**Subject: Cell for testing and loading prismatic battery cells**

Hello,

We build lines that assemble battery modules. We need a fenced robotic cell for them: a six-axis arm, a test station, conveyors, an operator's cabinet and guarding. We expect to order 20 a year. It is a mid-priced product.

The battery cells measure 72 x 174 x 207 mm and weigh 5.4 kg. They arrive upright in two single files at the front, 2,070 mm apart and 1,320 mm above the floor. Each needs its voltage and AC resistance measured. They then go onto trays, eight to a tray, each within 1 mm of its place. We need one every 6 s on average.

The line's pallets and trays are 940 mm long and 746 mm wide, and weigh up to 100 kg loaded. They enter on a lower level and leave on an upper one, with undersides 743 and 1,433 mm above the floor. Our next conveyor docks at the left side.

The arm must be rated for 200 kg, because some customers will later fit a module gripper. Its flange is ISO 9409-1-125-6-M10.

There is 11 x 9.5 m of concrete floor, which may be drilled. The hall is dry, at 15 to 35 °C. We supply 400 V three-phase, fused at 40 A, and air at 6 bar.

Guard it to ISO 10218-2, so that nobody outside can reach a moving part while pallets pass. Losing air or power must not drop a battery cell or let an axis fall.

You have your own machining, sheet-metal, welding and assembly shops. You also have regular suppliers for castings, forgings, mouldings, extrusions, printed parts, gears, springs, heat treatment, coating, circuit boards and automation components.

Regards

---

## What the brief fixes

One battery cell every 6 s means 24 s for four. The arm is sized for 200 kg, though four cells weigh only 21.6 kg. I take the load's centre as 200 mm beyond the flange, on its axis. Pallets must climb 690 mm between levels.

## Floor plan

The fence is 9 x 8 m, with the arm in the middle. Stretched out, with the far corner of a held battery cell leading, the arm reaches 320 + 1,125 + 1,160 + 698 = 3,303 mm. That leaves about 700 mm to the nearest fence line.

The test station stands in front of the arm and the two-level chain track behind it. Pallets enter on the lower chains, turn into a side lane, ride a lift and return above.

| Choice | Alternative | Why it loses |
|---|---|---|
| Arm on a 620 mm pedestal | Arm on the floor | The far tray nest needs a shoulder-to-wrist span of √(2,067² + 676²) = 2,175 mm; the arm has 2,285. From the floor it needs 2,440 |
| Two gantries that also measure | One gantry | An estimated 8 s a cell, against 6 |
| Four-cell hand | One-cell hand | Two swings of at least 130° at 110°/s take 2.4 s or more of every 6, before any lifting |
| Spring balancer at J2 | Drive alone | About 10.6 kN m of gravity fully forward, against a reducer rated at 7.0 |
| J1 harness twisting over 850 mm, into the pedestal | Clamped at the arm's sole, 410 mm free | 170°/0.41 m = 415°/m; the leads allow 360 |

## Six axes under 200 kg

Links are 1,125 mm from J2 to J3, then 200 mm up and 1,142.5 mm out to the wrist. Link masses are estimates: lower arm 150 kg, arm housing 190, forearm 45, wrist 95.

| Axis | Needs | Drive gives, lasting |
|---|---|---|
| J1 | Acceleration only: 12.25 kN m peak / about 3,000 kg m² = 4 rad/s² | 4.16 kN m |
| J2 | About 6.5 kN m after balancing, near 60° forward | 6.57 kN m |
| J3 | About 4.1 kN m, forearm level | 4.18 kN m |
| J4 | About 0.8 kN m, wrist bent | 1.12 kN m |
| J5 | 200 x 9.81 x 0.4 = 0.78 kN m, plus the tilt housing | 1.22 kN m |
| J6 | 47 x 9.81 x 0.15 = 69 N m with the cell gripper | 412 N m |

Three nested springs pull with about 17.5 kN at the end of J2's range. On a 0.259 m lever that is 4.5 kN m. J2 and J3 have little in hand, so a module gripper should keep its load close to the flange.

Cycloidal reducers carry J1, J2, J3 and J6 on their own bearings. J4 turns on two taper roller bearings. J5 has a second bearing in the other fork arm. At J2's 17.5 kN m peak, the lower arm's hollow section of about 256 x 184 mm sees about 26 MPa of bending.

J1 to J3 have buffered stops just beyond their ranges. J1's steel post is meant to bend in a crash and be replaced.

## From belt to tray without losing a battery cell

An escapement separates the cells on each 76 mm belt. A gantry picks one, measures it through a four-wire probe and sets it in a nest of four pockets. The arm then takes all four.

Pockets are 73 x 175 mm, which leaves 0.5 mm each way, and have 4 mm lead-ins. The rails let a tray lie up to 4 mm off; tapered index pins catch 6 mm.

Each jaw presses with 550 N. At 0.5 friction, two hold 550 N against a weight of 53. Without air, springs of 150 N a jaw still hold 150 N.

## Moving 100 kg pallets

The chains keep running under a halted pallet. Three pallets and two 26 kg chains drag about 352 x 9.81 x 0.2 = 0.69 kN. The gearmotor gives 40 N m / 0.0458 m = 0.87 kN. Halted pallets also rub on the moving chains: with three, the drag is (352 + 300) x 9.81 x 0.2 = 1.28 kN. That is too much, so each gearmotor must give at least 1.28 kN x 0.0458 m = 59 N m lasting, and a full queue is then to be tested. A fourth pallet would ask (452 + 400) x 9.81 x 0.2 = 1.67 kN, so the logic controller must admit no more than three to a level's chains.

The pallet lifts carry 180 kg. A loaded pallet and the roller deck come to about 132.

## Pieces and processes at 20 a year

No casting or press die pays at this volume. Sand castings, sawn stock and laser-cut sheet do.

| Pieces | Material | Process and what it asks |
|---|---|---|
| Base, turning frame, lower arm, arm housing, forearm tube | Ductile iron | Sand-cast and machined; draft, cored rooms, stock on machined faces |
| Wrist and tilt housings, covers, fence post feet | Aluminium A356 | Sand-cast and machined |
| Roll gears | 42CrMo4 | Turned, hobbed, teeth induction-hardened |
| Balancer pins and rod | 42CrMo4 | Turned and ground |
| Pedestal, cabinet frames, bridge, fence | S235 | Sawn or cut, then welded; precise faces are milled after welding |
| Stop sectors, waist stop, balancer cradle | S355 | Flame- or laser-cut, drilled |
| Doors and skins | DC01, 1.5 mm | Laser-cut, folded, powder-coated |
| Conveyor rails, legs, ties | 6063-T6 | Sawn extrusion, jig-drilled |
| Wear strips, nests | Acetal | Sawn or laser-cut, drilled |
| Gripper's carrier plate and fingers, boom plates | 6061-T6 | Laser-cut, drilled |

Motors, reducers, bearings, linear modules, lifts, transfers, rollers, chains, gripper cylinders, controls and safety devices are bought.

## Lines through moving joints

Seven cables and an air line twist on J1's axis between two clamps: 170°/0.85 m = 200°/m. Six of the eight follow the lower arm, leave it on J3's axis and cross to the arm housing. The tool's two lines coil three turns round J6. Each gantry has two drag chains. The cabinet door's leads hang in one loop beside the hinges.

## Building and servicing

The enclosures get their lifts before the station and the robot controller obstruct some of their doors. The station follows; then the pedestal is anchored, and the arm is built up from it joint by joint. Waist, balancer, arm housing and wrist come as bench-built units. Conveyors, fence, feed belts and operator's cabinet come after the arm. The harness goes in with J1 at zero; its lower clamps are closed through a hand hole in the pedestal.

To lift the arm off, those clamps are opened first. J1's upper seal lies under a clamp rail, so the balancer cradle must come off before that seal is changed.

## Check against the brief

| Target | Verdict |
|---|---|
| 20 a year | Met: no casting or press die is needed |
| 11 x 9.5 m | Met: about 9.7 x 8.5 m with the doors shut, including conveyor end, belts and air hose |
| One battery cell every 6 s | To be tested; two gantries should give about 4 s |
| Voltage and AC resistance | Met: both gantries carry probes |
| Eight a tray, within 1 mm | **Missed** with all play to one side, and to be tested once changed: pocket play is ±0.5 mm, and the nests' screw holes can add as much again. That leaves nothing for the index pins, so dowels must locate the nests on the tray |
| 200 kg | To be tested: on estimated link masses, with the load centre 200 mm beyond the flange, J2 and J3 are at their lasting limits. The links' true masses must be worked out before release |
| ISO flange | Met: six M10 on a 125 mm circle, 80 mm pilot, 10 mm dowel |
| Two files of battery cells | Met: belts 2,070 mm apart, tops at 1,320 mm |
| Pallet size and levels | Met: 743 and 1,433 mm, docking at the left; the ribs leave 754 mm for a pallet's width on the chains and 1,004 for its length in the lanes |
| 100 kg pallets | **Missed** with three halted on one level, which ask 1.28 kN of a chain drive that gives 0.87, and to be tested with stronger gearmotors; lifts take 180 kg and transfers 120 |
| 400 V, 40 A | Not shown: 18 kW is 26 A at unity power factor, but 40 A at 0.65. The drives' real factor must be found, and line chokes added if it is that low |
| Air at 6 bar | Met: no cycle starts under 5 bar |
| 15 to 35 °C | To be tested: the wear strips have room to grow, but the cabinet's cooling at 35 °C is unproven until its heat is set against the fan's airflow |
| Nothing drops | **Missed** at the transfers, otherwise to be tested: arm, gantries and pallet lifts have brakes, and springs keep the grippers shut, but J2's brake must hold 6.5 kN m / 249 = 26 N m under 200 kg. Air loss in fast motion is open too, and the raised transfers have no brake and could sink 15 mm, so their lifting motors need one |
| ISO 10218-2 guarding | **Missed**: the mesh is open 374 and 280 mm wide at the belts |
| Mid price | Not costed: bought units, castings and shop hours have still to be added up |

Both belt openings need tunnels before the cell may run. The 215 mm gap under the fence panels must be narrowed too: by ISO 13857, a slot over 180 mm lets a whole body through. The fence's mesh is open 42 mm, which by the same standard asks 850 mm to a moving part, and the arm leaves 700. It must be 40 mm mesh, open 37 mm, which asks 200. The chain track ends 600 mm outside the fence; it is boxed in, but relies on the next conveyor to continue the guarding. Each level needs a tunnel over those 600 mm that meets that conveyor's guard and leaves the light curtains' beams free. Mesh must close the rest of that bay, since a passing pallet mutes the curtains there too. The arm can come within √(4,500² + 1,950²) - 3,303 = 1,601 mm of the curtains; whether it stops in time over that distance must be worked out by ISO 13855 from its measured stopping time.

Heavy sections of the turning frame, arm housing, forearm tube and wrist housing may hold small voids, so their first castings should be X-rayed.

The model below has none of these changes yet. Next:

1. Work out the links' true masses, draw the tunnels, the closer fence and the nests' dowels, and order the transfers with brakes and the chains' gearmotors with at least 59 N m. The model can't be released before that.
2. Add the pallet limit before the first cell's trials; it doesn't hold up release.

design.py (build123d, millimetres) builds the pieces and their assembly, and ends with product, the parts list, where each made piece names the folder of its shop programs. Part 1 of 7:

FILE: design.py
"""Fenced battery-module cell: a 200 kg six-axis arm with a four-cell gripper, test station, conveyors, cabinets and guarding."""
import math
from bisect import bisect
from collections import defaultdict, namedtuple
from contextlib import contextmanager
from itertools import accumulate

from build123d import *


def polar(radius, angle):
    return radius * math.cos(math.radians(angle)), radius * math.sin(math.radians(angle))


def bolt_circle(d, count, start=None):
    start = 180 / count if start is None else start
    return [polar(d / 2, start + k * 360 / count) for k in range(count)]


def corners(a, b, x=0, y=0):
    return [(x + i * a / 2, y + j * b / 2) for i, j in ((-1, -1), (1, -1), (1, 1), (-1, 1))]


YEARLY = 20
PITCH = {3: 0.5, 4: 0.7, 5: 0.8, 6: 1, 8: 1.25, 10: 1.5, 12: 1.75, 16: 2, 20: 2.5, 24: 3}  # ISO 261 coarse
CLEAR = {3: 3.4, 4: 4.5, 5: 5.5, 6: 6.6, 8: 9, 10: 11, 12: 13.5, 16: 17.5, 20: 22, 24: 25}  # ISO 273 medium; M24 fine
HEAD = {3: (5.5, 2.5), 4: (7, 3), 5: (8.5, 4), 6: (10, 5), 8: (13, 6), 10: (16, 8), 12: (18, 10), 16: (24, 14), 20: (30, 17), 24: (36, 19)}  # ISO 4762: head, key

# Arm. In each link's own frame X is forward, Y left and Z up while all axes are at zero.
ARM_AT, PEDESTAL_H = (-4500, 4000), 620
J2_X, J2_Z, LOWER_ARM, J4_Z, FOREARM, FLANGE_X = 320, 780, 1125, 200, 1142.5, 200
POSE = {"J1": 0, "J2": -4, "J3": 17, "J4": 0, "J5": 77, "J6": 0}
RANGE = {"J1": (-170, 170), "J2": (-65, 85), "J3": (-180, 70), "J4": (-300, 300), "J5": (-130, 130), "J6": (-360, 360)}
SPEED = {"J1": 110, "J2": 110, "J3": 110, "J4": 190, "J5": 150, "J6": 210}
STOCK, FIT, PILOT, EFFICIENCY = 4, 0.06, 5, 0.8  # machining stock; play of spigots, off the shaft; their length
TIGHT, BUSH_TIGHT = 0.012, 0.08  # interference of a small ball bearing (large ones and hubs have twice as much), and of a bronze bush

# Cycloidal reducers and servo motors. Bolt rings are (size, count, circle).
Reducer = namedtuple("Reducer", "type rim spigot flange back front out hub bore case_bolts hub_bolts ratio rated peak grams")
RV = {"J1": Reducer("RV-500C", 520, 440, 40, 50, 85, 110, 380, 138, (12, 24, 485), (16, 12, 320), 200, 4900, 12250, 154000),
      "J2": Reducer("RV-700N", 395, 335, 36, 50, 75, 105, 290, 50, (12, 24, 368), (16, 12, 240), 249, 7000, 17500, 102000),
      "J3": Reducer("RV-500N", 325, 270, 30, 48, 50, 70, 236, 50, (12, 16, 300), (16, 12, 190), 201, 4900, 12250, 55000),
      "J4": Reducer("RV-80N", 189, 156, 16, 27, 34, 47, 130, 36, (8, 12, 174), (10, 8, 90), 81, 784, 1960, 9300),
      "J5": Reducer("RV-125N", 221, 182, 18, 22, 48, 58, 150, 24, (10, 12, 203), (12, 8, 82), 161, 1225, 3062, 13900),
      "J6": Reducer("RV-42N", 159, 132, 14, 24, 30, 42, 110, 32, (6, 12, 147), (8, 8, 60), 126, 412, 1029, 6300)}
# A link is centred by its pilot and clamped by its screws. The dowels are pressed into the carrier and have play in the link, so that
# any reducer fits any link; in shear they carry the axis's peak torque alone
CARRIER_DOWELS = {"J5": bolt_circle(120, 4), "J6": bolt_circle(90, 2, 0)}
DOWEL_GRIP, DOWEL_POSITION, DOWEL_HOLE = 10, 0.05, {"wrist": 10.1, "J5": 10.2, "J6": 10.1}
# A motor gives kw at rpm and runs up to top; rated is its lasting torque at standstill. The axes' speeds ask 3670 to 4690 rpm.
Servo = namedtuple("Servo", "side length corner pilot bolt circle shaft reach kw rpm top rated peak grams")
SERVO = {"Large": Servo(155, 245, 206, 130, 10, 185, 32, 58, 5.5, 3000, 5000, 26, 80, 25000),
         "Long": Servo(155, 310, 206, 130, 10, 185, 32, 58, 7, 3000, 5000, 33, 100, 31000),
         "Medium": Servo(120, 220, 160, 110, 8, 145, 22, 40, 3, 4500, 6000, 9.5, 28, 11000),
         "Small": Servo(100, 190, 130, 95, 6, 115, 19, 40, 1.5, 4500, 6000, 4.8, 14, 6500)}
SERVO_OF = {"J1": "Large", "J2": "Long", "J3": "Large", "J4": "Medium", "J5": "Medium", "J6": "Small"}
SERVO_FLANGE, SERVO_CAP, SOCKET_Z, SOCKET_H = 12, 45, -91, 5
ADAPTER_WALL = 16
SHAFT_SCREWS, SHAFT_THREAD = {19: (6, 20), 22: (8, 25), 32: (12, 35)}, 28  # by a motor's shaft, the screw in its DIN 332 centre thread; that thread's depth
TORQUE_LIMIT = {"J4": 2000, "J5": 2000}  # N m, set in the drives for the roll gears' teeth and the tilt housing's dowels
OIL_PLUGS = {"J1": [(0, -150)], "J2": [(0, -108), (0, 108)], "J3": [(110, 0), (0, 110)], "J4": [(250, -62), (250, 62)], "J5": [(0, -70), (0, 70)]}
# Buffered stops lie 1 to 4 degrees beyond the ranges of J1 to J3. A sector shares its reducer's case screws.
Sector = namedtuple("Sector", "radius start end thickness")
STOP_SECTORS, SMALL_BUFFER = {"J2": Sector(290, 271, 349, 45), "J3": Sector(235, -7, 75, 15)}, (30, 15)
# A lug cast on the turning frame meets J1's stop. That bears 65 kN, against the drive's 42; in a crash it bends, takes up 4.5 kJ and is replaced.
WAIST_STOP, WAIST_STOP_BOLTS, WAIST_STOP_T, WAIST_STOP_ANGLE = (-291, 0, 170), [(0, -70), (0, 70)], 40, 171
STOP_FOOT_H, STOP_HEAD_W, STOP_PAD, STOP_PAD_H, WAIST_LUG_Z = 40, 30, (40, 50, 10), 121, (264, 410)
SYNC_D = 4  # a drilled mark on each link of an axis; they line up at its zero, where the turn counts are set

# Base and turning frame, mostly
FOOT_AT, FOOT_R, FOOT_T, BASE_REAR, BASE_DECK = (287, 270), 90, 36, -627, 150
BASE_BOLTS, BASE_DOWELS = [*corners(654, 470), *corners(500, 622)], corners(640, 606)[::2]
BASE_SLOT, BASE_DOWEL_DEPTH = (20.1, 2), 22  # one dowel centres the base; the other only clocks it, in a slot (width, travel)
BASE_TUNNEL, TUNNEL_Z, CONNECTOR_PLATE = (320, 172), 84, (290, 150, 3)
CONNECTOR_BOLTS = corners(268, 128)
FRAME_Z = BASE_DECK + RV["J1"].out
FRAME_DECK, J1_MOTOR_Y, CABLE_TUBE_D = 395, 165, 110
J2_FACE_Y, J2_MOTOR_Y, J2_HUB_R = -100, 10, 210
NECK = [(300, 130, 226, -70, 70, 2.5), (375, 112, 300, -118, 100, 3), (470, 116, 372, -112, 74, 3.5), (600, 150, 448, -90, 30, 4), (690, 180, 465, -70, 6, 4)]
NECK_ROOM = [(385, 130, 286, -100, 80, 3), (470, 134, 350, -94, 56, 3.5), (552, 154, 402, -82, 28, 3.8), (620, 172, 434, -70, 6, 4)]
NECK_WINDOW = (245, 478, 42)
CRADLE_BOLTS = [(x, y) for x in (-160, -105) for y in (-195, -135, -75)]

# Lower arm: rows are (z, x0, x1, y0, y1, fullness)
ARM_FACE_Y, ARM_PARTING = J2_FACE_Y - RV["J2"].out, -272
ARM_ROWS = [(40, -165, 160, -322, -214, 5), (200, -150, 142, -356, -203, 5.5), (350, -132, 132, -366, -190, 6),
            (700, -124, 132, -374, -190, 6), (900, -122, 132, -372, -202, 5.5), (1090, -112, 112, -316, -216, 5)]
ARM_ROOM = [(90, -95, 95, -312, -246, 3.5), (215, -128, 122, -343, -218, 5), (350, -119, 119, -353, -203, 6),
            (700, -111, 119, -361, -203, 6), (900, -108, 118, -358, -216, 5.5), (1060, -75, 75, -310, -243, 3.5)]
ARM_HUBS = {"J2": (0, 188, 62, 146), "J3": (LOWER_ARM, 148, 52, 116)}  # z, radius, outer height, radius of the bolt recess
ARM_WEB_Y, BOSS_Y, ARM_BOSSES, ARM_BUFFERS, ARM_PADS = -236, -185, corners(130, 150, 0, 515), [(20, 255), (0, 910)], (515, 710)

# Spring balancer, mostly
BALANCER_Y, CRANK, TRUNNION_R, BALANCER_DIP = -165, 270, 700, 11
CRANK_AT = (-CRANK * math.cos(math.radians(BALANCER_DIP)), -CRANK * math.sin(math.radians(BALANCER_DIP)))
TRUNNION_AT = (J2_X + CRANK_AT[0] * TRUNNION_R / CRANK, J2_Z + CRANK_AT[1] * TRUNNION_R / CRANK)
BARREL_FRONT, BARREL_FLOOR, BARREL_REAR, BARREL_BOSS = 350, 322, -270, 142
CRADLE_IN, CRADLE_T, CRADLE_FOOT, CRADLE_FOOT_T, EAR_Y = 148, 25, (-200, -70), 35, -280
BARREL, SOCKET_D, TRUNNION_BUSH, ROD_BUSH = (244, 12), 70, (36, 44, 30), (40, 48, 80)
PIN_BOLTS, LID_BOLTS, PISTON_THREAD = (8, 4, 62), (6, 8, 232), (30, 2)
ROD_D, PIN_D, EYE_BORE, EYE_W, EYE_NECK = 40, 40, 45, 44, 70
ROD_GROUND = ROD_D - 0.15  # pressing closes its bush by 0.07
# Three greased springs, wound left and right in turn: 18 kN and 4500 N m at the end of J2's range. They leave its drive 6500 at most.
# Their steel is 54SiCr6, shot-peened, with the ends ground flat
# Each is centred on a step of the piston and of the head, 2 or more clear of the next. Outside: (wire, active coils, free length)
NESTED_SPRINGS, SPRING_FITTED, SPRING_STEP = {212: (18, 12, 880), 172: (17, 12, 595), 132: (13, 16, 605)}, 570, 5
PISTON_HUB = (-16, 20)

# Arm housing, forearm tube and roll gears
J3_FACE_Y, J3_MOTOR_Y, J3_HUB_R = ARM_FACE_Y + RV["J3"].out, -60, 168
NOSE_X, CASE_FRONT, CASE_FLOOR, CASE_REAR, GEAR_COVER_H = 185, -161, -183, -260, 56
ROLL_MODULE, PINION_TEETH, WHEEL_TEETH, GEAR_FACE, BACKLASH = 3, 46, 84, 33, 0.1
J4_MOTOR_Y = ROLL_MODULE * (PINION_TEETH + WHEEL_TEETH) / 2
MESH_PLAY, MESH_SET = 0.4, 0.25  # the J4 drive floats in its seat, and is pushed toward the wheel until 0.02 of backlash is left
GEAR_CASE = [(0, 0, 154), (240, -47, 72), (194, 0, 120), (240, 47, 72)]
GEAR_COVER_BOLTS = [(0, 144), (-102, 102), (-144, 0), (-102, -102), (0, -144), (130, -126), (280, -94), (280, 94), (130, 126)]
GEAR_COVER_SLEEVES, SLEEVE, SLEEVE_DEPTH = GEAR_COVER_BOLTS[1::5], (6.3, 8, 10), 5.5  # dowel sleeves round two screws centre a cover
ROLL_BEARING, FRONT_BEARING_X, ROLL_SEAL, SLEEVE_SEAL = (130, 180, 32), 133, (150, 180, 15), (85, 110, 12)
TUBE_REAR, TUBE_FRONT, TUBE_FLANGE, WRIST_DOWELS = -281, 520, 22, bolt_circle(170, 2, 0)
# The harness leaves the lower arm on J3's axis, where it twists, and crosses that arm's plane in the sector before the elbow that the
# arm never enters (radius, angle). Two clamps on the hub's ledge hold it close to the housing, inside the path of the arm's buffer
HARNESS_CROSSING, HARNESS_CLAMPS, HARNESS_Y, HUB_LEDGE, CLAMP_H = (330, 16), (50, -40), -123, 40, 28
WHEEL_BOLTS, WRIST_BOLTS, SHIM_T = (10, 10, 106), (10, 12, 204), 1.5

# Wrist, about the J5 axis: rows are (x, z0, z1, y0, y1, fullness)
WRIST_REAR, FORK_Y, FORK_X, GEAR_SIDE_Y, CABLE_SIDE_Y, J5_MOTOR_X = TUBE_FRONT - FOREARM, 89, -215, -135, 128, -320
WRIST_ROWS = [(-632, -112, 112, -112, 112, 2), (-590, -112, 112, -112, 112, 2), (-480, -106, 106, -108, 108, 2.5),
              (-320, -106, 106, -118, 112, 3.2), (-190, -113, 113, -120, 112, 3.2)]
WRIST_ROOM = [(-680, -66, 66, -66, 66, 2), (-595, -67, 67, -67, 67, 2), (-500, -93, 93, -95, 95, 2.4),
              (-380, -93, 93, -102, 99, 3), (-232, -96, 96, -105, 100, 3.2)]
GEAR_CHEEK, CABLE_CHEEK = [(0, 0, 139), (-335, 0, 100)], [(0, 0, 104), (-400, 0, 99)]
BELT_COVER, SIDE_COVER, SIDE_COVER_H = [(0, 0, 133), (-335, 0, 94)], [(0, 0, 99), (-400, 0, 94)], 50
BELT_COVER_BOLTS = [(124, 0), (0, 124), (0, -124), (-200, 100), (-200, -100), (-420, 0)]
SIDE_COVER_BOLTS = [(-60, 89), (-60, -89), (-300, 86), (-300, -86), (-485, 0)]
BELT_COVER_SLEEVES, SLEEVE_SLOT = BELT_COVER_BOLTS[::5], (8.1, 1)  # a cover's far sleeve only clocks it, in a slot (width, travel)
MOTOR_PLATE_BOLTS, MOTOR_PLATE_T, MOTOR_SPACER = [(-78, 30), (-78, -30), (82, 50), (82, -50)], 12, 22
CAP_BOLTS, CAP_PILOT, TOOL_LINES = (5, 4, 82), 60, [(-14, 72), (14, 72)]
# The outer bearing of J5's input shaft slides in its cap against a wave washer (bore, outside, sheet, fitted height).
# The cap has play in the belt cover, and finds its place on the bearing before its screws are tightened
CAP_BEARING, CAP_BORE, CAP_PLAY, WAVE_WASHER = (20, 42, 12), 42.02, 0.4, (35, 41, 0.4, 2)
TOOL_COIL = (122, 3, -56, 15)  # the tool's lines coil round J6: radius, turns, start and pitch
INPUT_BEARING, INPUT_SEAL = (30, 55, 13), (35, 47, 7)  # in the lid of J5's gear room
PULLEY_TEETH, PULLEY_D, BELT_W, BELT_Y = 28, 70, 20, -196  # HTD 8M
BELT_COVER_H, BELT_DISH, BELT_SEAT = 82, 52, 35
TILT_Y, TILT_OPENING, FORK_BEARING, TRUNNION_BOLTS = 85, 104, (130, 165, 18), (6, 6, 117)
FORK_FLOAT = 1  # washers under the trunnion's screws keep the fork bearing's inner ring; the outer ring has this room in its seat
TILT_FACE = FLANGE_X - 22 - RV["J6"].out - RV["J6"].back - ADAPTER_WALL
TILT_ROWS = [(-134, -62, 62, -62, 62, 4), (-110, -68, 68, -68, 68, 4), (-20, -72, 72, -72, 72, 3.2), (60, -80, 80, -80, 80, 2.2), (104, -83, 83, -83, 83, 2)]
TOOL_BOLTS, TOOL_PILOT, TOOL_DOWEL = (10, 6, 125), 80, 10  # ISO 9409-1-125-6-M10

# Pedestal
PEDESTAL_FOOT, PEDESTAL_TOP, PEDESTAL_COLUMN = (1100, 1100, 25), (800, 760, 37), (400, 400, 12)
PEDESTAL_ANCHORS = [*corners(1000, 700), *corners(700, 1000)]
# The harness twists freely on J1's axis, from a clamp low in the pedestal's column to one over the frame's deck. It goes down into the column
# at the rear, through a third clamp. The two in the column are closed through a hand hole
TWIST_RUN, CLAMP_W, HAND_HOLE_D, CLAMP_RAIL = 850, 20, 160, (12, 20, 200)
UPPER_CLAMP_Z = FRAME_DECK + CRADLE_FOOT_T - CLAMP_RAIL[1] / 2
LOWER_CLAMP_Z = UPPER_CLAMP_Z - CLAMP_W - TWIST_RUN
DROP_X, DROP_R, RETURN_R, THROAT_AT = -110, 85, 75, (-300, 0, 72)
# Up to the frame seven leads lie in a ring round J6's (diameter, angle). For each clamp to squeeze, they are wrapped there to 40 with rubber tape
BUNDLE_D, LEADS = 38, {"J1": (14, 90), "J2": (14, 18), "J3": (14, 162), "J4": (11, 222), "J5": (11, 272), "J6": (10, None), "air": (8, 311), "valve": (6, 338)}

# Gripper: Z points away from the flange, X along the row of heads
CELL = (72, 174, 207)
HEADS, HEAD_PITCH, HEAD_OFFSET, HEAD_GIVE, JAW_STROKE = 4, 88, 150, 10, 12
CARRIER_T, HEAD_Z, HEAD_PLATE, GUIDE_SPAN, GUIDE_BUSH = 15, 85, (70, 160, 10), 130, (10, 16, 50)
HAND, HAND_BOLTS, JAW_T, JAW_RODS, FINGER_T, PAD_T = (64, 112, 84), corners(40, 70), 12, [(-17, 28), (17, 41.5)], 10, 3
GRIP = 550  # N a jaw at 6 bar: ten times a cell's weight
CELL_Z, FINGER_Z, FINGER_BOLTS, PAD_SIZE = 228, 160, [(-12, 0), (12, 0)], (70, 56)
HEAD_SPRING = (15, 1.6, 14, 90)  # outside, wire, coils, free length
VALVE_AT, VALVE_BLOCK, VALVE_BOLTS = (-112, 20), (44, 76, 42), [(0, -32), (0, 32)]

# Cabinets: front left corner, width, depth, underside, top, and number of doors across
Cabinet = namedtuple("Cabinet", "x y width depth low high bays")
DESK, STATION = Cabinet(-8960, -20, 1260, 540, 110, 1800, 1), Cabinet(-6240, 1000, 3432, 1480, 80, 1065, 4)
ENCLOSURES = (Cabinet(-8420, 1780, 1830, 950, 110, 2000, 2), Cabinet(-2360, 1780, 1830, 950, 110, 2000, 2))  # each holds a pallet lift
FRAME_TUBE, SKIN, SKIN_R, SKIN_DEPTH, DOOR_GAP, FOOT_PLATE_T = (40, 40, 2), 1.5, 2, 20, 3, 16
DESK_FEET, DESK_CASTORS, FOOT_LUG = 550, 440, 55  # each levelling foot has a lug for a floor anchor
DESK_SLOT = (700, 60, 0, 170)  # the cables' way in, and the way out for the fan's air
FOOT_NUTS = {**dict.fromkeys((80, 150), STATION.low - FOOT_PLATE_T), 110: DESK.low - FOOT_PLATE_T}  # by a levelling foot's height, the top of its lock nut
DOOR_STRIKE, MULLION = (20, 60, 3), (40, 4)
BUTTON_HOLE = 22.5  # IEC 60947-5-1
DESK_RAIL_Z, MONITOR, TOUCH_PANEL, KEYBOARD_BAY = 873, (480, 290, -208, 234), (255, 220, 252, 224), (470, 196, -202, -113)
BUTTONS, STOP_BUTTON = [(143, 7), (246, 7), (348, 7), (450, 131), (450, 249)], (450, 7)
PILOT_LIGHTS, STATION_LIGHTS = [(150, 366), (354, 366)], [(x, -145) for x in (-150, -50, 50)]
DESK_FAN, DESK_ENTRY = (150, 150, 0, -355), (300, 120, 0, -600)
GEAR_PLATE, GEAR_RAIL_L, GEAR_SLOT_L, GEAR_RAIL_BOLTS = (1180, 1300, 4), 1000, 12, [(x, 0) for x in range(-480, 481, 240)]
GEAR_RAILS, GEAR_DUCTS = (-560, -290, 100, 420), (-450, -60, 260, 580)
CONTROL_GEAR = {"Main isolator": (70, 90, 80), "Breaker row": (216, 85, 70), "Power supply": (85, 125, 125), "Logic controller": (190, 100, 75),
                "Safety controller": (110, 90, 80), "Contactor": (55, 110, 115), "Inverter": (75, 195, 160), "Servo drive": (55, 170, 170),
                "Network switch": (45, 110, 90), "Cell computer": (230, 160, 80), "Terminal row": (620, 60, 48), "Cell tester": (140, 110, 110)}
ISOLATOR_X, ISOLATOR_SHAFT = -455, (63, 155)  # its shaft: height over the gear plate, and reach in from the left wall
# The upper door's ten leads run in clips along its back, hang in a loop beside the hinges, and follow the left wall into a duct
LOOM_D, LOOM_H, LOOM_Y, LOOM_SAG, LOOM_BEND, LOOP_X = 21, 16, 50, 250, 35, -535
DOOR_CLIPS, WALL_CLIPS = (90, -260, -480), (200, 340)  # from the door's middle; behind its face
CONTROLLER_AT, CONTROLLER, CONTROLLER_FRONT, CONTROLLER_SEAM = (-1400, 1390), (700, 710, 915), 45, 262
CONTROLLER_STOP, CONTROLLER_KEYS = (-287, 750), [(-287, 695), (-315, 545), (-260, 545), (-315, 480)]

# Pallet conveyors, on two levels
ROLLER_TRACK, CHAIN_TRACK, TRACK_TOPS, RAIL_SIZE, LEG_Z = 1050, 800, (740, 1430), (40, 100), 70
ROLLER_XS, ROLLER_START, ROLLER_RUN, ROLLER_PITCH, ROLLER_D, ROLLER_LEGS = (-7480, -1320), 2840, 3150, 140, 50, (790, 2400)
CHAIN_START, CHAIN_Y, CHAIN_HALF, SIDE_BOLTS = -9600, 6450, 4420, [(0, -18), (0, 18)]
# Legs and ties of the chain track's outlet half and drive half, each from its own end
CHAIN_LEGS, TRANSFER_TIES, LANE_STOP_TIE, TRAY_TIES = ((220, 1150, 3400), (30, 1150, 3400)), ((1870, 2370), (300, 800)), 2643, (2500, 3300)
COMMON_TIES = (300, 800, 1300, 1870, 3300, 3850, 4370)
CHAIN_TIES = (sorted({*COMMON_TIES, *TRANSFER_TIES[0], LANE_STOP_TIE}), sorted({*COMMON_TIES, *TRAY_TIES}))
CHAIN_END, CHAIN_GAUGE, CHAIN_W, SPROCKET_D, SPROCKET_T, TOOTH_H, SHAFT_D, UNIT_BOLTS = 100, 650, 30, 80, 12, 8, 20, [(-45, 0), (45, 0)]  # UCFL204
# Two draw screws square the drive shaft and tension each chain to 200 N; their travel takes up two links
CHAIN_PITCH, CHAIN_LINKS, SPROCKET_TEETH, TAKE_UP, TAKE_UP_PLATE = 19.05, 916, 15, (-5, 20), (190, 50, 15)  # ISO 606 12B
CHAIN_SPAN = (CHAIN_LINKS - SPROCKET_TEETH) * CHAIN_PITCH / 2
DRIVE_END = 2 * CHAIN_HALF - CHAIN_END - CHAIN_SPAN
PALLET, PALLET_WALL = (940, 746, 8), (560, 260, 8)
ROLLER_PALLETS, CHAIN_PALLETS = ((5200,), (3700, 5000)), (-5700, -2100)
CHAIN_T, SHOE_H, SENSOR_L, SENSOR_X, LANE_SENSOR_Z = 13, 20, 80, 80, 1940
# The chains run on under a pallet that a stop pin holds. The upper ones run toward the outlet, and a pin before the leading edge
# of the tray for the cells halts it within the arm's reach, over two index pins
# At the outlet a pallet waits inside the fence, clear of the muting sensors. That pin and a second at the track's very end drop only
# while the dock sensor sees the line's next conveyor and that reports ready; their springs raise them
GUARD_TIES, EXIT_TIES, SENSOR_TIES, DOCK_SENSOR = COMMON_TIES[:2], COMMON_TIES[:3:2], (COMMON_TIES[0], TRAY_TIES[1]), (SENSOR_X, -30, 120)
PIN_OFFSET, PIN_TOP, PIN_STROKE, STOP_PIN_D, INDEX_D, INDEX_TIP, INDEX_Y, PIN_UNIT_BOLTS = 41, 46, 18, 24, 20, 8, 160, [(-40, 0), (40, 0)]
TRAY_X, TRAY_NESTS = CHAIN_START + 2 * CHAIN_HALF - sum(TRAY_TIES) / 2 + PIN_OFFSET, [(-215, -180), (215, -180)]
GUARD_L, GUARD_T, END_PLATE_H = 830, 3, 110  # the chains' end outside the fence is boxed in
GUARD_SPACERS, GUARD_XS = {"top": 22, "floor": 50}, {"top": 200, "floor": 120}
LEG_TIES = [top - RAIL_SIZE[1] / 2 - SPROCKET_D / 2 - CHAIN_T - SHOE_H - 20 for top in TRACK_TOPS]
# The pallets' round: in on the lower chains, by a transfer into a lower lane, up by the lift in that lane's enclosure, and back by the
# upper lane and its transfer. The lanes lie high enough for a pallet to cross the chain rail's rib
LANE_RISE, TRANSFER_STROKE, TRANSFER, TRANSFER_ROLLERS, PALLET_BUFFERS = 12, 15, (590, 450, 110), (-247.5, -82.5, 82.5, 247.5), [(-150, 58), (150, 58)]
ROLLER_END, MOTOR_ROLLERS, ZONE_END, LANE_EYE, BELT_HEAD_D, ROLLER_BELT = 35, (6, 16), 11, 105, 43, (2.5, 10)  # two driven zones a lane
BELT_GROOVES = (24, 12)  # from the rail
# A motor roller's axle passes through the rail at its lead's end, where a ribbed nut, drawn to 20 N m, clamps it against the motor's torque.
# A hexagon holds it meanwhile, and its other end floats
MOTOR_STUB, MOTOR_THREAD, MOTOR_HEXAGON, MOTOR_FLOAT = RAIL_SIZE[0] + 10, (12, 1), 17, 1.5
DECK_START, DECK_RUN, DECK_TIES, DECK_TIE_Y, DECK_MOTOR, DECK_EYE = 1950, 770, (105, 665), -20, 2, 150
LIFT_COLUMN, LIFT_COLUMN_Y, LIFT_ARMS, LIFT_ANCHORS = (160, 80, 1500), -80, (-250, 250), corners(250, 220, 0, 15)
LIFT_WALL, LIFT_WINDOW = 1400, (1150, 330, 75)  # the wall's width; a window's width, height and offset

# Station and its two gantries, which carry cells from the belts to the nests and measure their voltage and resistance on the way
TABLE_T, BRIDGE_TUBE, BRIDGE_XS, BRIDGE_YS, BRIDGE_TOP = 15, (100, 100, 4), (-6020, -4545, -3070), (1110, 1460), 1640
BRIDGE_SOLE, SOLE_BOLTS, BRIDGE_RUNGS = (190, 480, 12), corners(156, 350), (1290, 1470)
MODULE_H, MODULE_GRID, MODULE_LONG, MODULE_SHORT = 65, 106, 1300, 540
MODULE_SCREWS, RAIL_PAD_T = (600, 400, 150), 14  # the pads are milled flat after welding
TROUGH, TROUGH_Z, DRAG_YS, DRAG_X, DRAG_D, DRAG_R = (2900, 170, 3), 1605, (930, 895), 725, 28, 60  # the drag chains before the bridge
GANTRIES = ((1, -3120, 2270), (-1, -5495, 2020))  # outward side, x of the boom's web, y of the lift
BOOM, BOOM_Y, BOOM_T, BOOM_RIBS = (1450, 160, 180), 1675, 12, (-690, -345, 0, 345, 690)
BOOM_CAP = (50, 6)
PROBE_BOLTS, PROBE_TAP, TERMINALS = [(0, -20), (0, 20)], 16, [(0, -61.5), (0, 61.5)]
LIFT_Z, LIFT_AT, LIFT_ANGLE, LIFT_GUSSETS = 1650, 300, (150, 150, 12), (-20, 20)
NEST, NEST_AT, NEST_BOLTS = (420, 230, 20), ((-5350, 2250), (-4800, 2250), (-3850, 1800)), corners(390, 200)
NEST_LEAD = 4  # the pockets' lead-in takes a cell that is 4.5 off; the feed guides leave it 1 off at most
NEST_BASE, NEST_POSTS = (500, 230, 15), corners(460, 190)  # its top is level with the belts
# Feed belts
FEED_XS, FEED_START, FEED_SPAN, FEED_TOP, FEED_DRUM, FEED_W = (-5490, -3420), -230, 2100, 1320, 60, 84
FEED_SIDE, FEED_LEGS, FEED_BED_BOLTS = (12, 70), (70, 1950), (300, 1050, 1800)
FEED_END, FEED_STOP_T, FEED_SENSOR_Z = FEED_SPAN + 40, 12, 65
FEED_GUIDE, GUIDE_POSTS, GUIDE_POST_H, AXLE_BLOCK = (22, 10), (40, 660, 1200, 2060), 25, (70, 70, 12)
# The belt runs 4 clear of each side on crowned drums; a draw screw on each side sets the idler square
FEED_BELT_W, CROWN, TRACKING, TRACKING_BLOCK = 76, 0.4, 8, (50, 24, 12)
# When a cell's front reaches the light barrier, the escapement clamps or bars the next, 240 or more behind the gantry's place
ESCAPEMENT_Z, FEED_EYE_Z, ESCAPEMENT_H, ESCAPEMENT_STROKE, FEED_BOX_AT = 1666, 1900, 48, 10, (-15, 147)

# Guarding. The near corner post is the origin; the cell lies toward -x and +y.
CELL_X, CELL_Y, FENCE_H, BAY = 9000, 8000, 2000, 850
POST, PANEL_TUBE, MID_TUBE = (50, 50, 2), (30, 30, 2), (30, 50, 2)
PANEL_Z, MID_RAIL_Z, PANEL_GAP = 215, 1110, 8
PANEL_H = FENCE_H - 5 - PANEL_Z
FRONT_BAYS = (BAY, BAY, BAY, 650, 1050, BAY, BAY, BAY, BAY, 1350)  # the last holds the operator cabinet
RIGHT_BAYS = (BAY,) * 9 + (350,)
BACK_BAYS = (BAY,) * 10 + (500,)
LEFT_BAYS = (BAY,) * 7 + (1000, 1050)  # the conveyor leaves through the bay of 1000
OPEN_BAYS = (1350, 1000)
FEED_BAYS = {4: ((1, 560),), 6: ((-1, 220), (1, 244))}  # front bays that a feed belt passes: (side, width) of their mesh strips
GATE_BAY, GATE_HINGES, GATE_PIN_Y = 8, (345, MID_RAIL_Z, 1865), 21.25
# The lock's armature lies over the gate's mesh, and is screwed through the stile into the pull; sizes from the post's middle
LOCK_H, LOCK_REACH, LOCK_FACE_Y, ARMATURE_SEAT_Y, LOCK_SCREWS = 120, 95, 31, 23, (-45, 45)
MESH_PITCH, MESH_WIRE, MESH_LAP = 45, 3, 10
FOOT_BASE, FOOT_H, FOOT_ANCHORS, FOOT_SCREWS = (110, 150, 10), 200, corners(78, 116), (90, 165)
CLIP_H, CLIP_T, CLIP_Z = 24, 2.5, (PANEL_Z + 44, FENCE_H - 49)
CURTAIN, CURTAIN_ZS, STOP_BOX_Z = (28, 30, 400), (405, 1040, 1690), 1300  # under, between and over the two tracks
CORNER_GUARD = (300, 1510)
RAIL_BOX, RAIL_BOX_BOLTS = (72, 62, 5), [(0, -44), (0, 44)]  # a stop button at each belt and at the outlet: side, depth and flange
AIR_UNIT_Z, AIR_OUTLET, AIR_PITCH = 480, (80, 50, -50), 13  # the air unit on the back fence, its first outlet and their pitch

# ---------------------------------------------------------------- shared features
ON_Z = (Align.CENTER, Align.CENTER, Align.MIN)
UNDER_Z = (Align.CENTER, Align.CENTER, Align.MAX)
X, Y, Z = Vector(1, 0, 0), Vector(0, 1, 0), Vector(0, 0, 1)


def facing(normal, x=0, y=0, z=0):
    """The plane through a point that looks along an axis; its own x is X, or Y where it looks along X."""
    return Plane((x, y, z), Y if abs(normal.X) > 0.5 else X, normal)


def block(x0, x1, y0, y1, z0, z1, mode=Mode.ADD):
    with Locations(((x0 + x1) / 2, (y0 + y1) / 2, (z0 + z1) / 2)):
        Box(abs(x1 - x0), abs(y1 - y0), abs(z1 - z0), mode=mode)


def boss(d, z0, z1, plane=Plane.XY, at=((0, 0),), mode=Mode.ADD):
    """Round bosses at points of a plane, from z0 to z1 along its normal."""
    with Locations(*[plane.location * Pos(x, y, min(z0, z1)) for x, y in at]):
        Cylinder(d / 2, abs(z1 - z0), align=ON_Z, mode=mode)


def bore(d, z0, z1, plane=Plane.XY, at=((0, 0),)):
    boss(d, z0, z1, plane, at, Mode.SUBTRACT)


def turned(profile):
    """A piece of revolution about Z from its (diameter, z) corners."""
    with BuildPart() as piece:
        with BuildSketch(Plane.XZ):
            Polygon(*[(d / 2, z) for d, z in profile], align=None)
        revolve(axis=Axis.Z)
    return piece.part


def ring(inner, outer, z0, z1):
    return turned([(inner, z0), (outer, z0), (outer, z1), (inner, z1)])


def box_tube(section, length):
    """Hollow section (width, height, wall), from z = 0 up."""
    width, height, wall = section
    with BuildPart() as piece:
        with BuildSketch():
            RectangleRounded(width, height, 2 * wall)
            RectangleRounded(width - 2 * wall, height - 2 * wall, wall, mode=Mode.SUBTRACT)
        extrude(amount=length)
    return piece.part


def plate(length, width, thickness, holes=(), windows=(), radius=2):
    """A flat blank on z = 0 about its middle. holes: (d, points); windows: (length, width, points)."""
    with BuildPart() as piece:
        with BuildSketch():
            RectangleRounded(length, width, radius)
            for d, points in holes:
                with Locations(*points):
                    Circle(d / 2, mode=Mode.SUBTRACT)
            for a, b, points in windows:
                with Locations(*points):
                    RectangleRounded(a, b, min(radius, a / 3, b / 3), mode=Mode.SUBTRACT)
        extrude(amount=thickness)
    return piece.part


def deburred(blank, folded=False):
    """A plate with the cut edges of its outline and large openings broken; a folded panel's outline is the ends of its flanges."""
    with BuildPart() as piece:
        add(blank)
        flats = piece.faces().filter_by(Plane.XY)
        rims = [wire for face in flats for wire in (face.inner_wires() if folded else face.wires()) if wire.length > 200]
        ends = [edge for edge in flats.group_by(Axis.Z)[0].edges() if folded and edge.length > 2 * SKIN]
        chamfer([edge for wire in rims for edge in wire.edges()] + ends, EDGE_BREAK)
    return piece.part


def shaped_plate(outline, thickness, holes=()):
    with BuildPart() as piece:
        with BuildSketch():
            Polygon(*outline, align=None)
            for d, points in holes:
                with Locations(*points):
                    Circle(d / 2, mode=Mode.SUBTRACT)
        extrude(amount=thickness, dir=Z)
    return piece.part


def hull(circles, inset=0):
    """The outline stretched round circles (x, y, radius), listed anticlockwise."""
    circles = [(Vector(x, y), r - inset) for x, y, r in circles]
    if len(circles) == 1:
        return Face(Wire.make_circle(circles[0][1], Plane(circles[0][0])))
    pairs = list(zip(circles, circles[1:] + circles[:1]))
    normals = [math.degrees(math.atan2((b - a).Y, (b - a).X) - math.acos((r - s) / (b - a).length)) for (a, r), (b, s) in pairs]
    edges = []
    for k, ((a, r), (b, s)) in enumerate(pairs):
        sweep_angle = (normals[k] - normals[k - 1]) % 360
        edges.append(Edge.make_three_point_arc(*[a + Vector(polar(r, normals[k] - f * sweep_angle)) for f in (1, 0.5, 0)]))
        edges.append(Edge.make_line(a + Vector(polar(r, normals[k])), b + Vector(polar(s, normals[k]))))
    return Face(Wire(edges))


def pad(plane, circles, height, edge=0, draft=2, inset=0):
    """A cast pad: the outline rises from the plane with draft, and its top edge is rounded."""
    with BuildPart() as piece:
        extrude(hull(circles, inset), height, taper=draft)
        if edge:
            fillet(piece.edges().group_by(Axis.Z)[-1], edge)
    return plane.location * piece.part


def flowing_section(x, y0, y1, z0, z1, power, mid, slope):
    """A section across X; power 2 is an ellipse, 6 nearly square. Both halves lean in from the parting at mid."""
    y, half, edges = (y0 + y1) / 2, (y1 - y0) / 2, []
    for high in (z1 - mid, z0 - mid):
        lean = slope * abs(high)
        turns = [k * math.pi / 400 for k in range(401)]
        rise = [math.sin(t) ** (2 / power) if 0 < k < 400 else 0 for k, t in enumerate(turns)]
        fine = [Vector(x, y + (half - lean * r) * math.copysign(abs(math.cos(t)) ** (2 / power), math.cos(t)), mid + high * r) for t, r in zip(turns, rise)]
        run = [0, *accumulate((b - a).length for a, b in zip(fine, fine[1:]))]
        spots = [(bisect(run, s := run[-1] * k / 12) - 1, s) for k in range(1, 12)]
        points = [fine[0], *(fine[i] + (fine[i + 1] - fine[i]) * ((s - run[i]) / (run[i + 1] - run[i])) for i, s in spots), fine[-1]]
        ways = [Vector(0, -lean, way * high).normalized() * (run[-1] / 12) for way in (1, -1)]
        edges.append(Edge.make_spline(points, ways, parameters=list(range(13)), scale=False))
    return Wire(edges)


def flowing(rows, plane, mid=0, count=14):
    """A smooth cast body along the plane's X through rows (x, y0, y1, z0, z1, fullness), parted at z = mid."""
    steps = [b[0] - a[0] for a, b in zip(rows, rows[1:])]
    rates = [[(v - u) / h for u, v in zip(a, b)] for a, b, h in zip(rows, rows[1:], steps)]
    slopes = [rates[0], *([2 * p * q / (p + q) if p * q > 0 else 0 for p, q in zip(a, b)] for a, b in zip(rates, rates[1:])), rates[-1]]
    sections = []
    for i in range(count):
        s, k = i * sum(steps) / (count - 1), 0
        while k < len(steps) - 1 and s > steps[k]:
            s, k = s - steps[k], k + 1
        t, h = s / steps[k], steps[k]
        row = [(1 + 2 * t) * (1 - t) ** 2 * a + t * (1 - t) ** 2 * h * p + t * t * (3 - 2 * t) * b + t * t * (t - 1) * h * q
               for a, b, p, q in zip(rows[k], rows[k + 1], slopes[k], slopes[k + 1])]
        sections.append(plane * flowing_section(*row, mid, math.tan(math.radians(2))))
    return Solid.make_loft(sections)


# Machined features. Each lies on a plane that looks toward the tool.
CENTRE = ((0, 0),)
Flat = namedtuple("Flat", "plane length width stock")
Recess = namedtuple("Recess", "plane length width stock")
Seat = namedtuple("Seat", "plane d depth cored lead", defaults=(0, 0.8))
Drilled = namedtuple("Drilled", "plane points d depth")
Reamed = namedtuple("Reamed", "plane points d depth")
Tapped = namedtuple("Tapped", "plane points size depth")
Spotface = namedtuple("Spotface", "plane points d stock")
Slot = namedtuple("Slot", "plane points d travel depth blind", defaults=(False,))  # along the plane's y
LeadIn = namedtuple("LeadIn", "plane points length width size")  # round the rims of windows with corners of R2
RECESS_R, TOOLING_D = 10.5, 8
EDGE_BREAK = 0.3  # open cut edges of plates that are too large to tumble are dressed at the bench


def faced(plane, d, cored, stock):
    """A round face, cleaned up to the plane."""
    return Seat(plane.offset(stock), d, stock, cored, 0)


def sync_mark(plane):
    return Drilled(plane.offset(1), CENTRE, SYNC_D, 4)


def from_below(points):
    """Points of a face, as the opposite face sees them."""
    return [(x, -y) for x, y in points]


def tap_drill(size):
    return round(size - PITCH[size] + 0.01, 1)


def machine(features):
    """Takes the machined features off the piece that is being built."""
    cuts = []

    def holes(f, d, z0, z1):
        return [Solid.make_cylinder(d / 2, z1 - z0, Plane(f.plane.location * Pos(x, y, z0))) for x, y in getattr(f, "points", CENTRE)]

    for f in features:
        if isinstance(f, Flat):
            cuts.append([Solid.extrude(Face.make_rect(f.length, f.width, f.plane), f.plane.z_dir * f.stock)])
        elif isinstance(f, Recess):
            outline = hull([(x, y, RECESS_R) for x, y in corners(f.length - 2 * RECESS_R, f.width - 2 * RECESS_R)])
            cuts.append([Solid.extrude(f.plane * outline, f.plane.z_dir * f.stock)])
        elif isinstance(f, Seat):
            cuts.append(holes(f, f.d, -f.depth, 0))
            if f.lead:
                cuts.append([Solid.make_cone(f.d / 2, f.d / 2 + f.lead, f.lead, f.plane.offset(-f.lead))])
        elif isinstance(f, Tapped):
            cuts += [holes(f, tap_drill(f.size), -f.depth - 2 * PITCH[f.size], 0), holes(f, f.size, -f.depth, 0)]
        elif isinstance(f, Spotface):
            cuts.append(holes(f, f.d, 0, f.stock))
        elif isinstance(f, Slot):
            outlines = [hull([(x, y + s * f.travel / 2, f.d / 2) for s in (-1, 1)]) for x, y in f.points]
            cuts.append([Solid.extrude(f.plane * outline, -f.plane.z_dir * f.depth) for outline in outlines])
        else:
            cuts.append(holes(f, f.d, -f.depth, 0))
    for tools in cuts:
        add(tools, mode=Mode.SUBTRACT)


def finished(blank, features=(), cores=()):
    """A blank or casting, less its cores and machined features."""
    with BuildPart() as piece:
        add(blank)
        for core in cores:
            add(core, mode=Mode.SUBTRACT)
        machine(features)
    return piece.part


def make_screw(d, length):
    head, key = HEAD[d]
    with BuildPart() as screw:
        Cylinder(head / 2, d, align=ON_Z)
        Cylinder(d / 2, length, align=UNDER_Z)
        with BuildSketch(Plane.XY.offset(d)):
            RegularPolygon(key / 2, 6, major_radius=False)
        extrude(amount=-d / 2, mode=Mode.SUBTRACT)
    return screw.part


WASHERS = {"Washer M8": (8.4, 16, 1.6), "Washer M24": (25, 44, 4), "Wide washer M6": (6.4, 18, 3), "Hard washer M12": (13, 20, 2),
           "Slot washer": (8.4, 30, 5)}  # it bridges a profile's slot and lips, and bears on the solid corners


def make_washer(name):
    inner, outer, thickness = WASHERS[name]
    return ring(inner, outer, 0, thickness)


def make_spacer(length):
    return ring(CLEAR[6], 16, 0, length)


def dowel(d, length):
    return turned([(0, 0), (0.8 * d, 0), (d, d / 10), (d, length - d / 10), (0.8 * d, length), (0, length)])


# ---------------------------------------------------------------- arm: bought drives
def bolts(spec):
    return bolt_circle(spec[2], spec[1])


def make_reducer_case(axis):
    r = RV[axis]
    spigot, rim = r.spigot - FIT, r.rim
    blank = turned([(r.hub, -r.back), (spigot - 2, -r.back), (spigot, 1 - r.back), (spigot, 0), (rim, 0), (rim, r.flange), (spigot, r.flange),
                    (spigot, r.front - 1), (spigot - 2, r.front), (r.hub, r.front), (r.hub, r.flange), (r.hub + 12, r.flange), (r.hub + 12, -10), (r.hub, -10)])
    return finished(blank, [Drilled(Plane.XY.offset(r.flange), bolts(r.case_bolts), CLEAR[r.case_bolts[0]], r.flange)])


def make_reducer_carrier(axis):
    r = RV[axis]
    hub, race, size = r.hub - FIT, r.hub + 12 - FIT, r.hub_bolts[0]
    blank = turned([(r.bore, -r.back), (hub, -r.back), (hub, FIT - 10), (race, FIT - 10), (race, r.flange - FIT), (hub, r.flange - FIT),
                    (hub, r.out - 1), (hub - 2, r.out), (r.bore, r.out)])
    gear_race = [ring(r.bore - 2, r.bore + 8, -20, 0)] if axis == "J1" else []
    pin_holes = [Reamed(Plane.XY.offset(r.out), CARRIER_DOWELS[axis], TOOL_DOWEL, DOWEL_GRIP + 1)] if axis in CARRIER_DOWELS else []
    return finished(blank, [Tapped(Plane.XY.offset(r.out), bolts(r.hub_bolts), size, 2 * size), *pin_holes], gear_race)


def shaft_key(d, z0, z1, mode=Mode.ADD):
    """DIN 6885: 6 wide on shafts of 19 and 22, 10 wide on 32."""
    half = 5 if d > 30 else 3
    block(0, d / 2 + 3, -half, half, z0, z1, mode)


def keyed_bore(d, z0, z1):
    bore(d, z0, z1)
    shaft_key(d, z0, z1, Mode.SUBTRACT)


def motor_gap(axis):
    """From the motor's flange to the reducer's."""
    return {"J1": FRAME_DECK - FRAME_Z, "J2": J2_MOTOR_Y - J2_FACE_Y, "J3": J3_MOTOR_Y - J3_FACE_Y}.get(axis, RV[axis].back + ADAPTER_WALL + PILOT)


def make_input_gear(axis):
    """Its teeth, like all those of the reducer, are left off."""
    r, m = RV[axis], SERVO[SERVO_OF[axis]]
    screw = SHAFT_SCREWS[m.shaft][0]
    with BuildPart() as gear:
        if axis == "J5":
            boss(m.shaft, -74, 30)
            boss(INPUT_SEAL[0], LID_BEARING_Z, -r.back - 1)
            boss(INPUT_BEARING[0], -46, LID_BEARING_Z)
            boss(20 + TIGHT, -86, -74)
            shaft_key(m.shaft, -70, -47)
        else:
            boss(r.bore - 2 if axis != "J1" else 48, 8, motor_gap(axis) + (r.flange if axis != "J1" else -r.back - 4))
            keyed_bore(m.shaft, 8, m.reach)
            bore(CLEAR[screw], 8, 200)
            bore(HEAD[screw][0] + 2, m.reach + 10, 200)
    return gear.part


def make_centre_gear():
    r, d = RV["J1"], 2 * J1_MOTOR_Y - 49
    return turned([(118, -r.back - 34), (d, -r.back - 34), (d, -r.back - 4), (160, -r.back - 4), (160, -r.back - FIT),
                   (r.bore - FIT, -r.back - FIT), (r.bore - FIT, FIT - 20), (r.bore + 8 - FIT, FIT - 20), (r.bore + 8 - FIT, -FIT), (118, -FIT)])


def servo_outline(m, grow=0):
    """The motor's square, with its corners cut away for the flange screws."""
    half, flat = m.side / 2 + grow, (m.circle - HEAD[m.bolt][0]) / 2 - 1
    cut = flat * math.sqrt(2) - half
    return Face(Wire.make_polygon([Vector(half, s * cut).rotate(Axis.Z, a) for a in (0, 90, 180, 270) for s in (-1, 1)]))


def servo_inside(m):
    """Bore of the stator, end of the housing, and the rear bearing's place."""
    return round(0.55 * m.side), SERVO_CAP - m.length, SERVO_CAP - m.length + 36

def make_servo_stator(size):
    m = SERVO[size]
    air, end, rear = servo_inside(m)
    with BuildPart() as stator:
        Box(m.side, m.side, SERVO_FLANGE, align=UNDER_Z)
        Cylinder(m.corner / 2, SERVO_FLANGE, align=UNDER_Z, mode=Mode.INTERSECT)
        extrude(servo_outline(m), end)
        boss(m.pilot - FIT, 0, 3.5)
        boss(24, 0, m.side / 2 + SOCKET_H, facing(X, z=SOCKET_Z))  # keyed M23 socket for power, brake and resolver
        bore(CLEAR[m.bolt], -SERVO_FLANGE, 0, at=bolt_circle(m.circle, 4))
        bore(m.shaft + 1, -6, 4)
        bore(air, end, -6)
        bore(m.side - 20, end, rear)
    return stator.part


def make_servo_rotor(size):
    m = SERVO[size]
    air, end, rear = servo_inside(m)
    with BuildPart() as rotor:
        boss(m.shaft, end - 24, m.reach)
        boss(m.shaft + 8, rear + 14, -20)
        boss(air - 2, rear + 22, -28)
        shaft_key(m.shaft, 12, m.reach)
        bore(SHAFT_SCREWS[m.shaft][0], m.reach - SHAFT_THREAD, m.reach)
    return rotor.part


def make_servo_bearing(size):
    return ring(SERVO[size].shaft + FIT, servo_inside(SERVO[size])[0], FIT, 14 - FIT)


def make_servo_brake(size):
    m = SERVO[size]
    return ring(m.shaft + 1, m.side - 20, *servo_inside(m)[1:])


def make_servo_resolver(size):
    m = SERVO[size]
    return ring(m.shaft + 1, m.shaft + 32, servo_inside(m)[1] - 22, servo_inside(m)[1])


def make_servo_cap(size):
    m = SERVO[size]
    with BuildPart() as cap:
        extrude(Pos(0, 0, -m.length) * servo_outline(m, 1), SERVO_CAP)
        chamfer(cap.edges().group_by(Axis.Z)[0], 6)
        bore(m.side - 14, 8 - m.length, SERVO_CAP - m.length)
    return cap.part


def bearing_ring(sizes, outer, tight=2 * TIGHT):
    """One ring of a rolling bearing (bore, outside, width); the inner one carries the rollers as a band."""
    d, od, w = sizes
    mid, band = (d + od) / 2 - (0 if outer else FIT), (od - d) / 5
    a, b = (w / 4, 3 * w / 4) if outer else (w / 4 + FIT, 3 * w / 4 - FIT)
    seat = od + tight if outer else d - tight
    return turned([(seat, 0), (mid, 0), (mid, a), (mid + band, a), (mid + band, b), (mid, b), (mid, w), (seat, w)])


def make_roll_bearing_cone():
    return bearing_ring(ROLL_BEARING, False)


def make_roll_bearing_cup():
    return bearing_ring(ROLL_BEARING, True)


def make_fork_bearing_inner():
    return bearing_ring(FORK_BEARING, False)


def make_fork_bearing_outer():
    return bearing_ring(FORK_BEARING, True)


def make_ball_bearing_inner():
    return bearing_ring(CAP_BEARING, False, 0)


def make_ball_bearing_outer():
    return bearing_ring(CAP_BEARING, True, 0)


def make_input_bearing_inner():
    return bearing_ring(INPUT_BEARING, False, TIGHT)


def make_input_bearing_outer():
    return bearing_ring(INPUT_BEARING, True, TIGHT)


def lip_seal(d, od, w):
    """Its open side, at z = 0, faces the oil. Drawn as fitted, without the oversize of its lip and rubber rim."""
    wall = min(od - d, 25) / 5
    return turned([(d + 1.2 * wall, w), (od, w), (od, 0), (od - wall, 0), (od - wall, w - 0.6 * wall), (d + 2 * wall, w - 0.6 * wall),
                   (d + wall, 0.4 * wall), (d, 0.4 * wall), (d, 0.8 * wall)])


def make_input_seal():
    return lip_seal(*INPUT_SEAL)


def make_waist_seal():
    return lip_seal(CABLE_TUBE_D, 140, 12)


def make_nose_seal():
    return lip_seal(*ROLL_SEAL)


def make_sleeve_seal():
    return lip_seal(*SLEEVE_SEAL)


# ---------------------------------------------------------------- arm: castings
def case_seat(axis, plane):
    r = RV[axis]
    return [Seat(plane, r.spigot, r.back + 2, r.spigot - 16), Tapped(plane, bolts(r.case_bolts), r.case_bolts[0], 2 * r.case_bolts[0])]


def carrier_seat(axis, plane, web, cored=0):
    """The pilot and bolt holes for a reducer's carrier, whose face lies PILOT under the plane."""
    r = RV[axis]
    return [Seat(plane, r.hub, PILOT, cored), Drilled(plane.offset(-PILOT), bolts(r.hub_bolts), CLEAR[r.hub_bolts[0]], web)]


def motor_seat(size, plane, depth, cored=114):
    m = SERVO[size]
    return [Seat(plane, m.pilot, depth, cored), Tapped(plane, bolt_circle(m.circle, 4), m.bolt, 16)]


def oil_holes(axis, plane, wall):
    return [Drilled(plane, OIL_PLUGS[axis], tap_drill(10), wall), Tapped(plane, OIL_PLUGS[axis], 10, 12)]


def sleeve_seats(plane, points):
    return Reamed(plane, points, SLEEVE[1], SLEEVE_DEPTH)


def both_ways(plane, circles, up, down, edge=0, draft=2):
    """A pad on each side of a parting plane."""
    under = Plane(plane.origin, plane.x_dir, -plane.z_dir)
    return [pad(plane, circles, up, edge, draft), pad(under, [(x, -y, r) for x, y, r in reversed(circles)], down, edge, draft)]


def spun(plane, profile, radius=0):
    """A cast round about the plane's normal, with its corners rounded."""
    with BuildPart() as piece:
        with BuildSketch(Plane.XZ) as outline:
            Polygon(*[(d / 2, z) for d, z in profile], align=None)
            if radius:
                fillet(outline.vertices().filter_by(lambda v: v.X > 0.01), radius)
        revolve(axis=Axis.Z)
    return plane.location * piece.part


def fused(*bodies):
    with BuildPart() as piece:
        for one in bodies:
            add(one)
    return piece.part


def drafted(body, across, pull, low, high, parting=0):
    """The body, cut to a length from low to high at the parting; both end faces lean in for draft."""
    lean = 400 * math.tan(math.radians(1.3))
    with BuildPart() as piece:
        add(body)
        with BuildSketch(Plane(pull * parting, across, across.cross(pull))):
            Polygon((low, 0), (low + lean, -400), (high - lean, -400), (high, 0), (high - lean, 400), (low + lean, 400), align=None)
        extrude(amount=800, both=True, mode=Mode.INTERSECT)
    return piece.part


def oblong(x0, x1, y0, y1, radius):
    return [(x, y, radius) for x, y in corners(x1 - x0 - 2 * radius, y1 - y0 - 2 * radius, (x0 + x1) / 2, (y0 + y1) / 2)]


def base_casting():
    sole, (width, height) = Plane.XY.offset(-STOCK), BASE_TUNNEL
    with BuildPart() as base:
        add(spun(Plane.XY, [(0, -30), (590, -30), (540, 150), (524, 200), (476, 200), (466, BASE_DECK + PILOT + STOCK), (0, BASE_DECK + PILOT + STOCK)], 8))
        split(bisect_by=sole)
        for x, y in corners(2 * FOOT_AT[0], 2 * FOOT_AT[1]):
            add(pad(sole, [(x, y, FOOT_R), (x / 2.4, y / 2.4, 115)], FOOT_T + STOCK + 3, 8, 4))
            add(pad(sole, [(x * 0.86, y * 0.86, 20), (x / 2, y / 2, 24)], 110, 6, 6))
        add(pad(sole, oblong(BASE_REAR - STOCK - 6, -222, -width / 2, width / 2, 20), height + STOCK, 12))
    room = spun(Plane.XY, [(0, -60), (530, -60), (540, -STOCK), (500, 122), (0, 122)], 10)
    tunnel = pad(Plane.XY.offset(30), oblong(BASE_REAR - 60, -180, -122, 122, 20), 84, 10)
    bay = pad(Plane.XY.offset(16), oblong(BASE_REAR + 20, -305, -144, 144, 20), 142, 10)
    with BuildPart() as mouth:
        add(pad(facing(X, BASE_REAR - 20, 0, TUNNEL_Z), oblong(-126, 126, -57, 57, 14), 70, draft=1))
        block(BASE_REAR - 70, BASE_REAR, -175, 175, -STOCK, 185)
    return base.part, [fused(room, tunnel, bay, mouth.part, pad(Plane.XY.offset(100), [(0, 0, 52)], 100))]


BASE_TOP, BASE_BACK = facing(Z, z=BASE_DECK + PILOT), facing(-X, BASE_REAR, 0, TUNNEL_Z)
BASE_WEB, BASE_FEET = facing(-Z, z=BASE_DECK - 25), facing(Z, z=FOOT_T)
BASE_SLOT_FACE = Plane(BASE_DOWELS[1], (Vector(BASE_DOWELS[1]) - Vector(BASE_DOWELS[0])).cross(Z), -Z)  # the slot points at the other dowel
BASE_FEATURES = [
    Flat(facing(-Z, -128), 1030, 740, 5), Spotface(BASE_WEB, bolts(RV["J1"].hub_bolts), 28, 5),
    faced(BASE_TOP, 444, 90, 6), *carrier_seat("J1", BASE_TOP, 32, 90), Seat(BASE_TOP.offset(-PILOT), CABLE_TUBE_D, 20, 90),
    Recess(facing(Z, *WAIST_STOP), WAIST_STOP_T + 8, 210, 3), Tapped(facing(Z, *WAIST_STOP), WAIST_STOP_BOLTS, 16, 29), sync_mark(facing(Y, y=264, z=186)),
    Spotface(BASE_FEET, BASE_BOLTS, 46, 5), Drilled(BASE_FEET, BASE_BOLTS, CLEAR[24], FOOT_T),
    Reamed(facing(-Z), from_below(BASE_DOWELS[:1]), BASE_SLOT[0], BASE_DOWEL_DEPTH), Slot(BASE_SLOT_FACE, CENTRE, *BASE_SLOT, BASE_DOWEL_DEPTH, blind=True),
    Tapped(BASE_BACK, CONNECTOR_BOLTS, 6, 15)]


def make_base():
    blank, cores = base_casting()
    return finished(blank, BASE_FEATURES, cores)


UPRIGHT = Plane((0, 0, 0), Z, Y)  # rows run up Z and part across Y


def waist_lug():
    """Each flank lies flat on a pad of the waist stop. Its top runs into the neck."""
    reach = WAIST_STOP_T / 2 - WAIST_STOP[0]
    flank = [Vector(r, -STOP_HEAD_W / 2 - STOP_PAD[2]).rotate(Axis.Z, 180 - WAIST_STOP_ANGLE) for r in (reach + 5, 262)]
    half = [*[(p.X, p.Y) for p in flank], (220, 34)]
    with BuildPart() as lug:
        with BuildSketch():
            Polygon(*half, *[(x, -y) for x, y in reversed(half)], align=None)
        extrude(amount=J2_Z)
    return drafted(drafted(lug.part, X, Y, 0, reach), Z, Y, *WAIST_LUG_Z)


def frame_casting():
    side, shoulder = facing(-Y), facing(-Y, J2_X, 0, J2_Z)
    with BuildPart() as frame:
        add(drafted(spun(Plane.XY, [(0, 230), (530, 230), (530, FRAME_Z + 36), (484, FRAME_Z + 48), (468, 362), (380, 390), (0, 390)], 6), Z, Y, FRAME_Z - 14, 376))
        add(pad(side, oblong(-196, 80, 325, FRAME_DECK + 9, 14), 226, 5, 1.5))
        add(pad(facing(Y), oblong(-98, 80, -FRAME_DECK - 9, -325, 14), 256, 5, 1.5))
        add(flowing(NECK, UPRIGHT))
        add(waist_lug())
        add(spun(shoulder, [(0, -J2_MOTOR_Y - STOCK), (250, -J2_MOTOR_Y - STOCK), (2 * J2_HUB_R - 16, -8), (2 * J2_HUB_R, 0),
                            (2 * J2_HUB_R - 8, STOCK - J2_FACE_Y), (0, STOCK - J2_FACE_Y)]))
    waist = spun(Plane.XY, [(0, 200), (560, 208), (560, FRAME_Z - 5), (432, FRAME_Z - 5), (432, 350), (122, 354), (122, 440), (0, 450)], 6)
    gearbox = spun(shoulder, [(0, -50), (116, -50), (122, 0), (120, 16), (320, 16), (328, 104), (320, 150), (0, 150)])
    hub = Solid.make_cylinder(J2_HUB_R - 6, 300, shoulder.offset(-150))
    hollow = fused(finished(flowing(NECK_ROOM, UPRIGHT, count=7), cores=[hub]), *both_ways(side, [NECK_WINDOW], 160, 120))
    return frame.part, [waist, gearbox, hollow]


FRAME_SOLE, FRAME_TOP = facing(-Z, z=FRAME_Z), facing(Z, z=FRAME_DECK)
J2_FACE, J2_MOTOR, J1_MOTOR = facing(-Y, J2_X, J2_FACE_Y, J2_Z), facing(Y, J2_X, J2_MOTOR_Y, J2_Z), facing(Z, 0, J1_MOTOR_Y, FRAME_DECK)
FRAME_TOOLING = [Drilled(FRAME_SOLE.offset(6), [polar(255, a) for a in (45, 180, 225, 315)], TOOLING_D, 54)]  # they hold it on the machine's table
FRAME_LEVEL = facing(-X, -239, 0, 328)  # J1 is filled from above up to this plug, and sucked empty
FRAME_FEATURES = [
    faced(FRAME_SOLE, 540, 420, 7), *case_seat("J1", FRAME_SOLE),
    Recess(facing(Z, -60, 14, FRAME_DECK), 284, 510, 10), *motor_seat("Large", J1_MOTOR, 46, 0), Tapped(FRAME_TOP, CRADLE_BOLTS, 16, 26), Seat(FRAME_TOP, 140, 12, 110),
    faced(J2_FACE, 432, 310, 5), *case_seat("J2", J2_FACE), faced(J2_MOTOR, 300, 100, 14), *motor_seat("Long", J2_MOTOR, 28),
    *oil_holes("J1", FRAME_TOP, 48), *oil_holes("J2", J2_MOTOR, 30), Tapped(FRAME_LEVEL.offset(1), CENTRE, 8, 28),
    sync_mark(facing(Y, y=265, z=FRAME_Z + 10)), sync_mark(facing(X, J2_X + J2_HUB_R - 3.5, J2_FACE_Y + 10, J2_Z))]


def make_turning_frame():
    blank, cores = frame_casting()
    return finished(blank, FRAME_FEATURES + FRAME_TOOLING, cores)
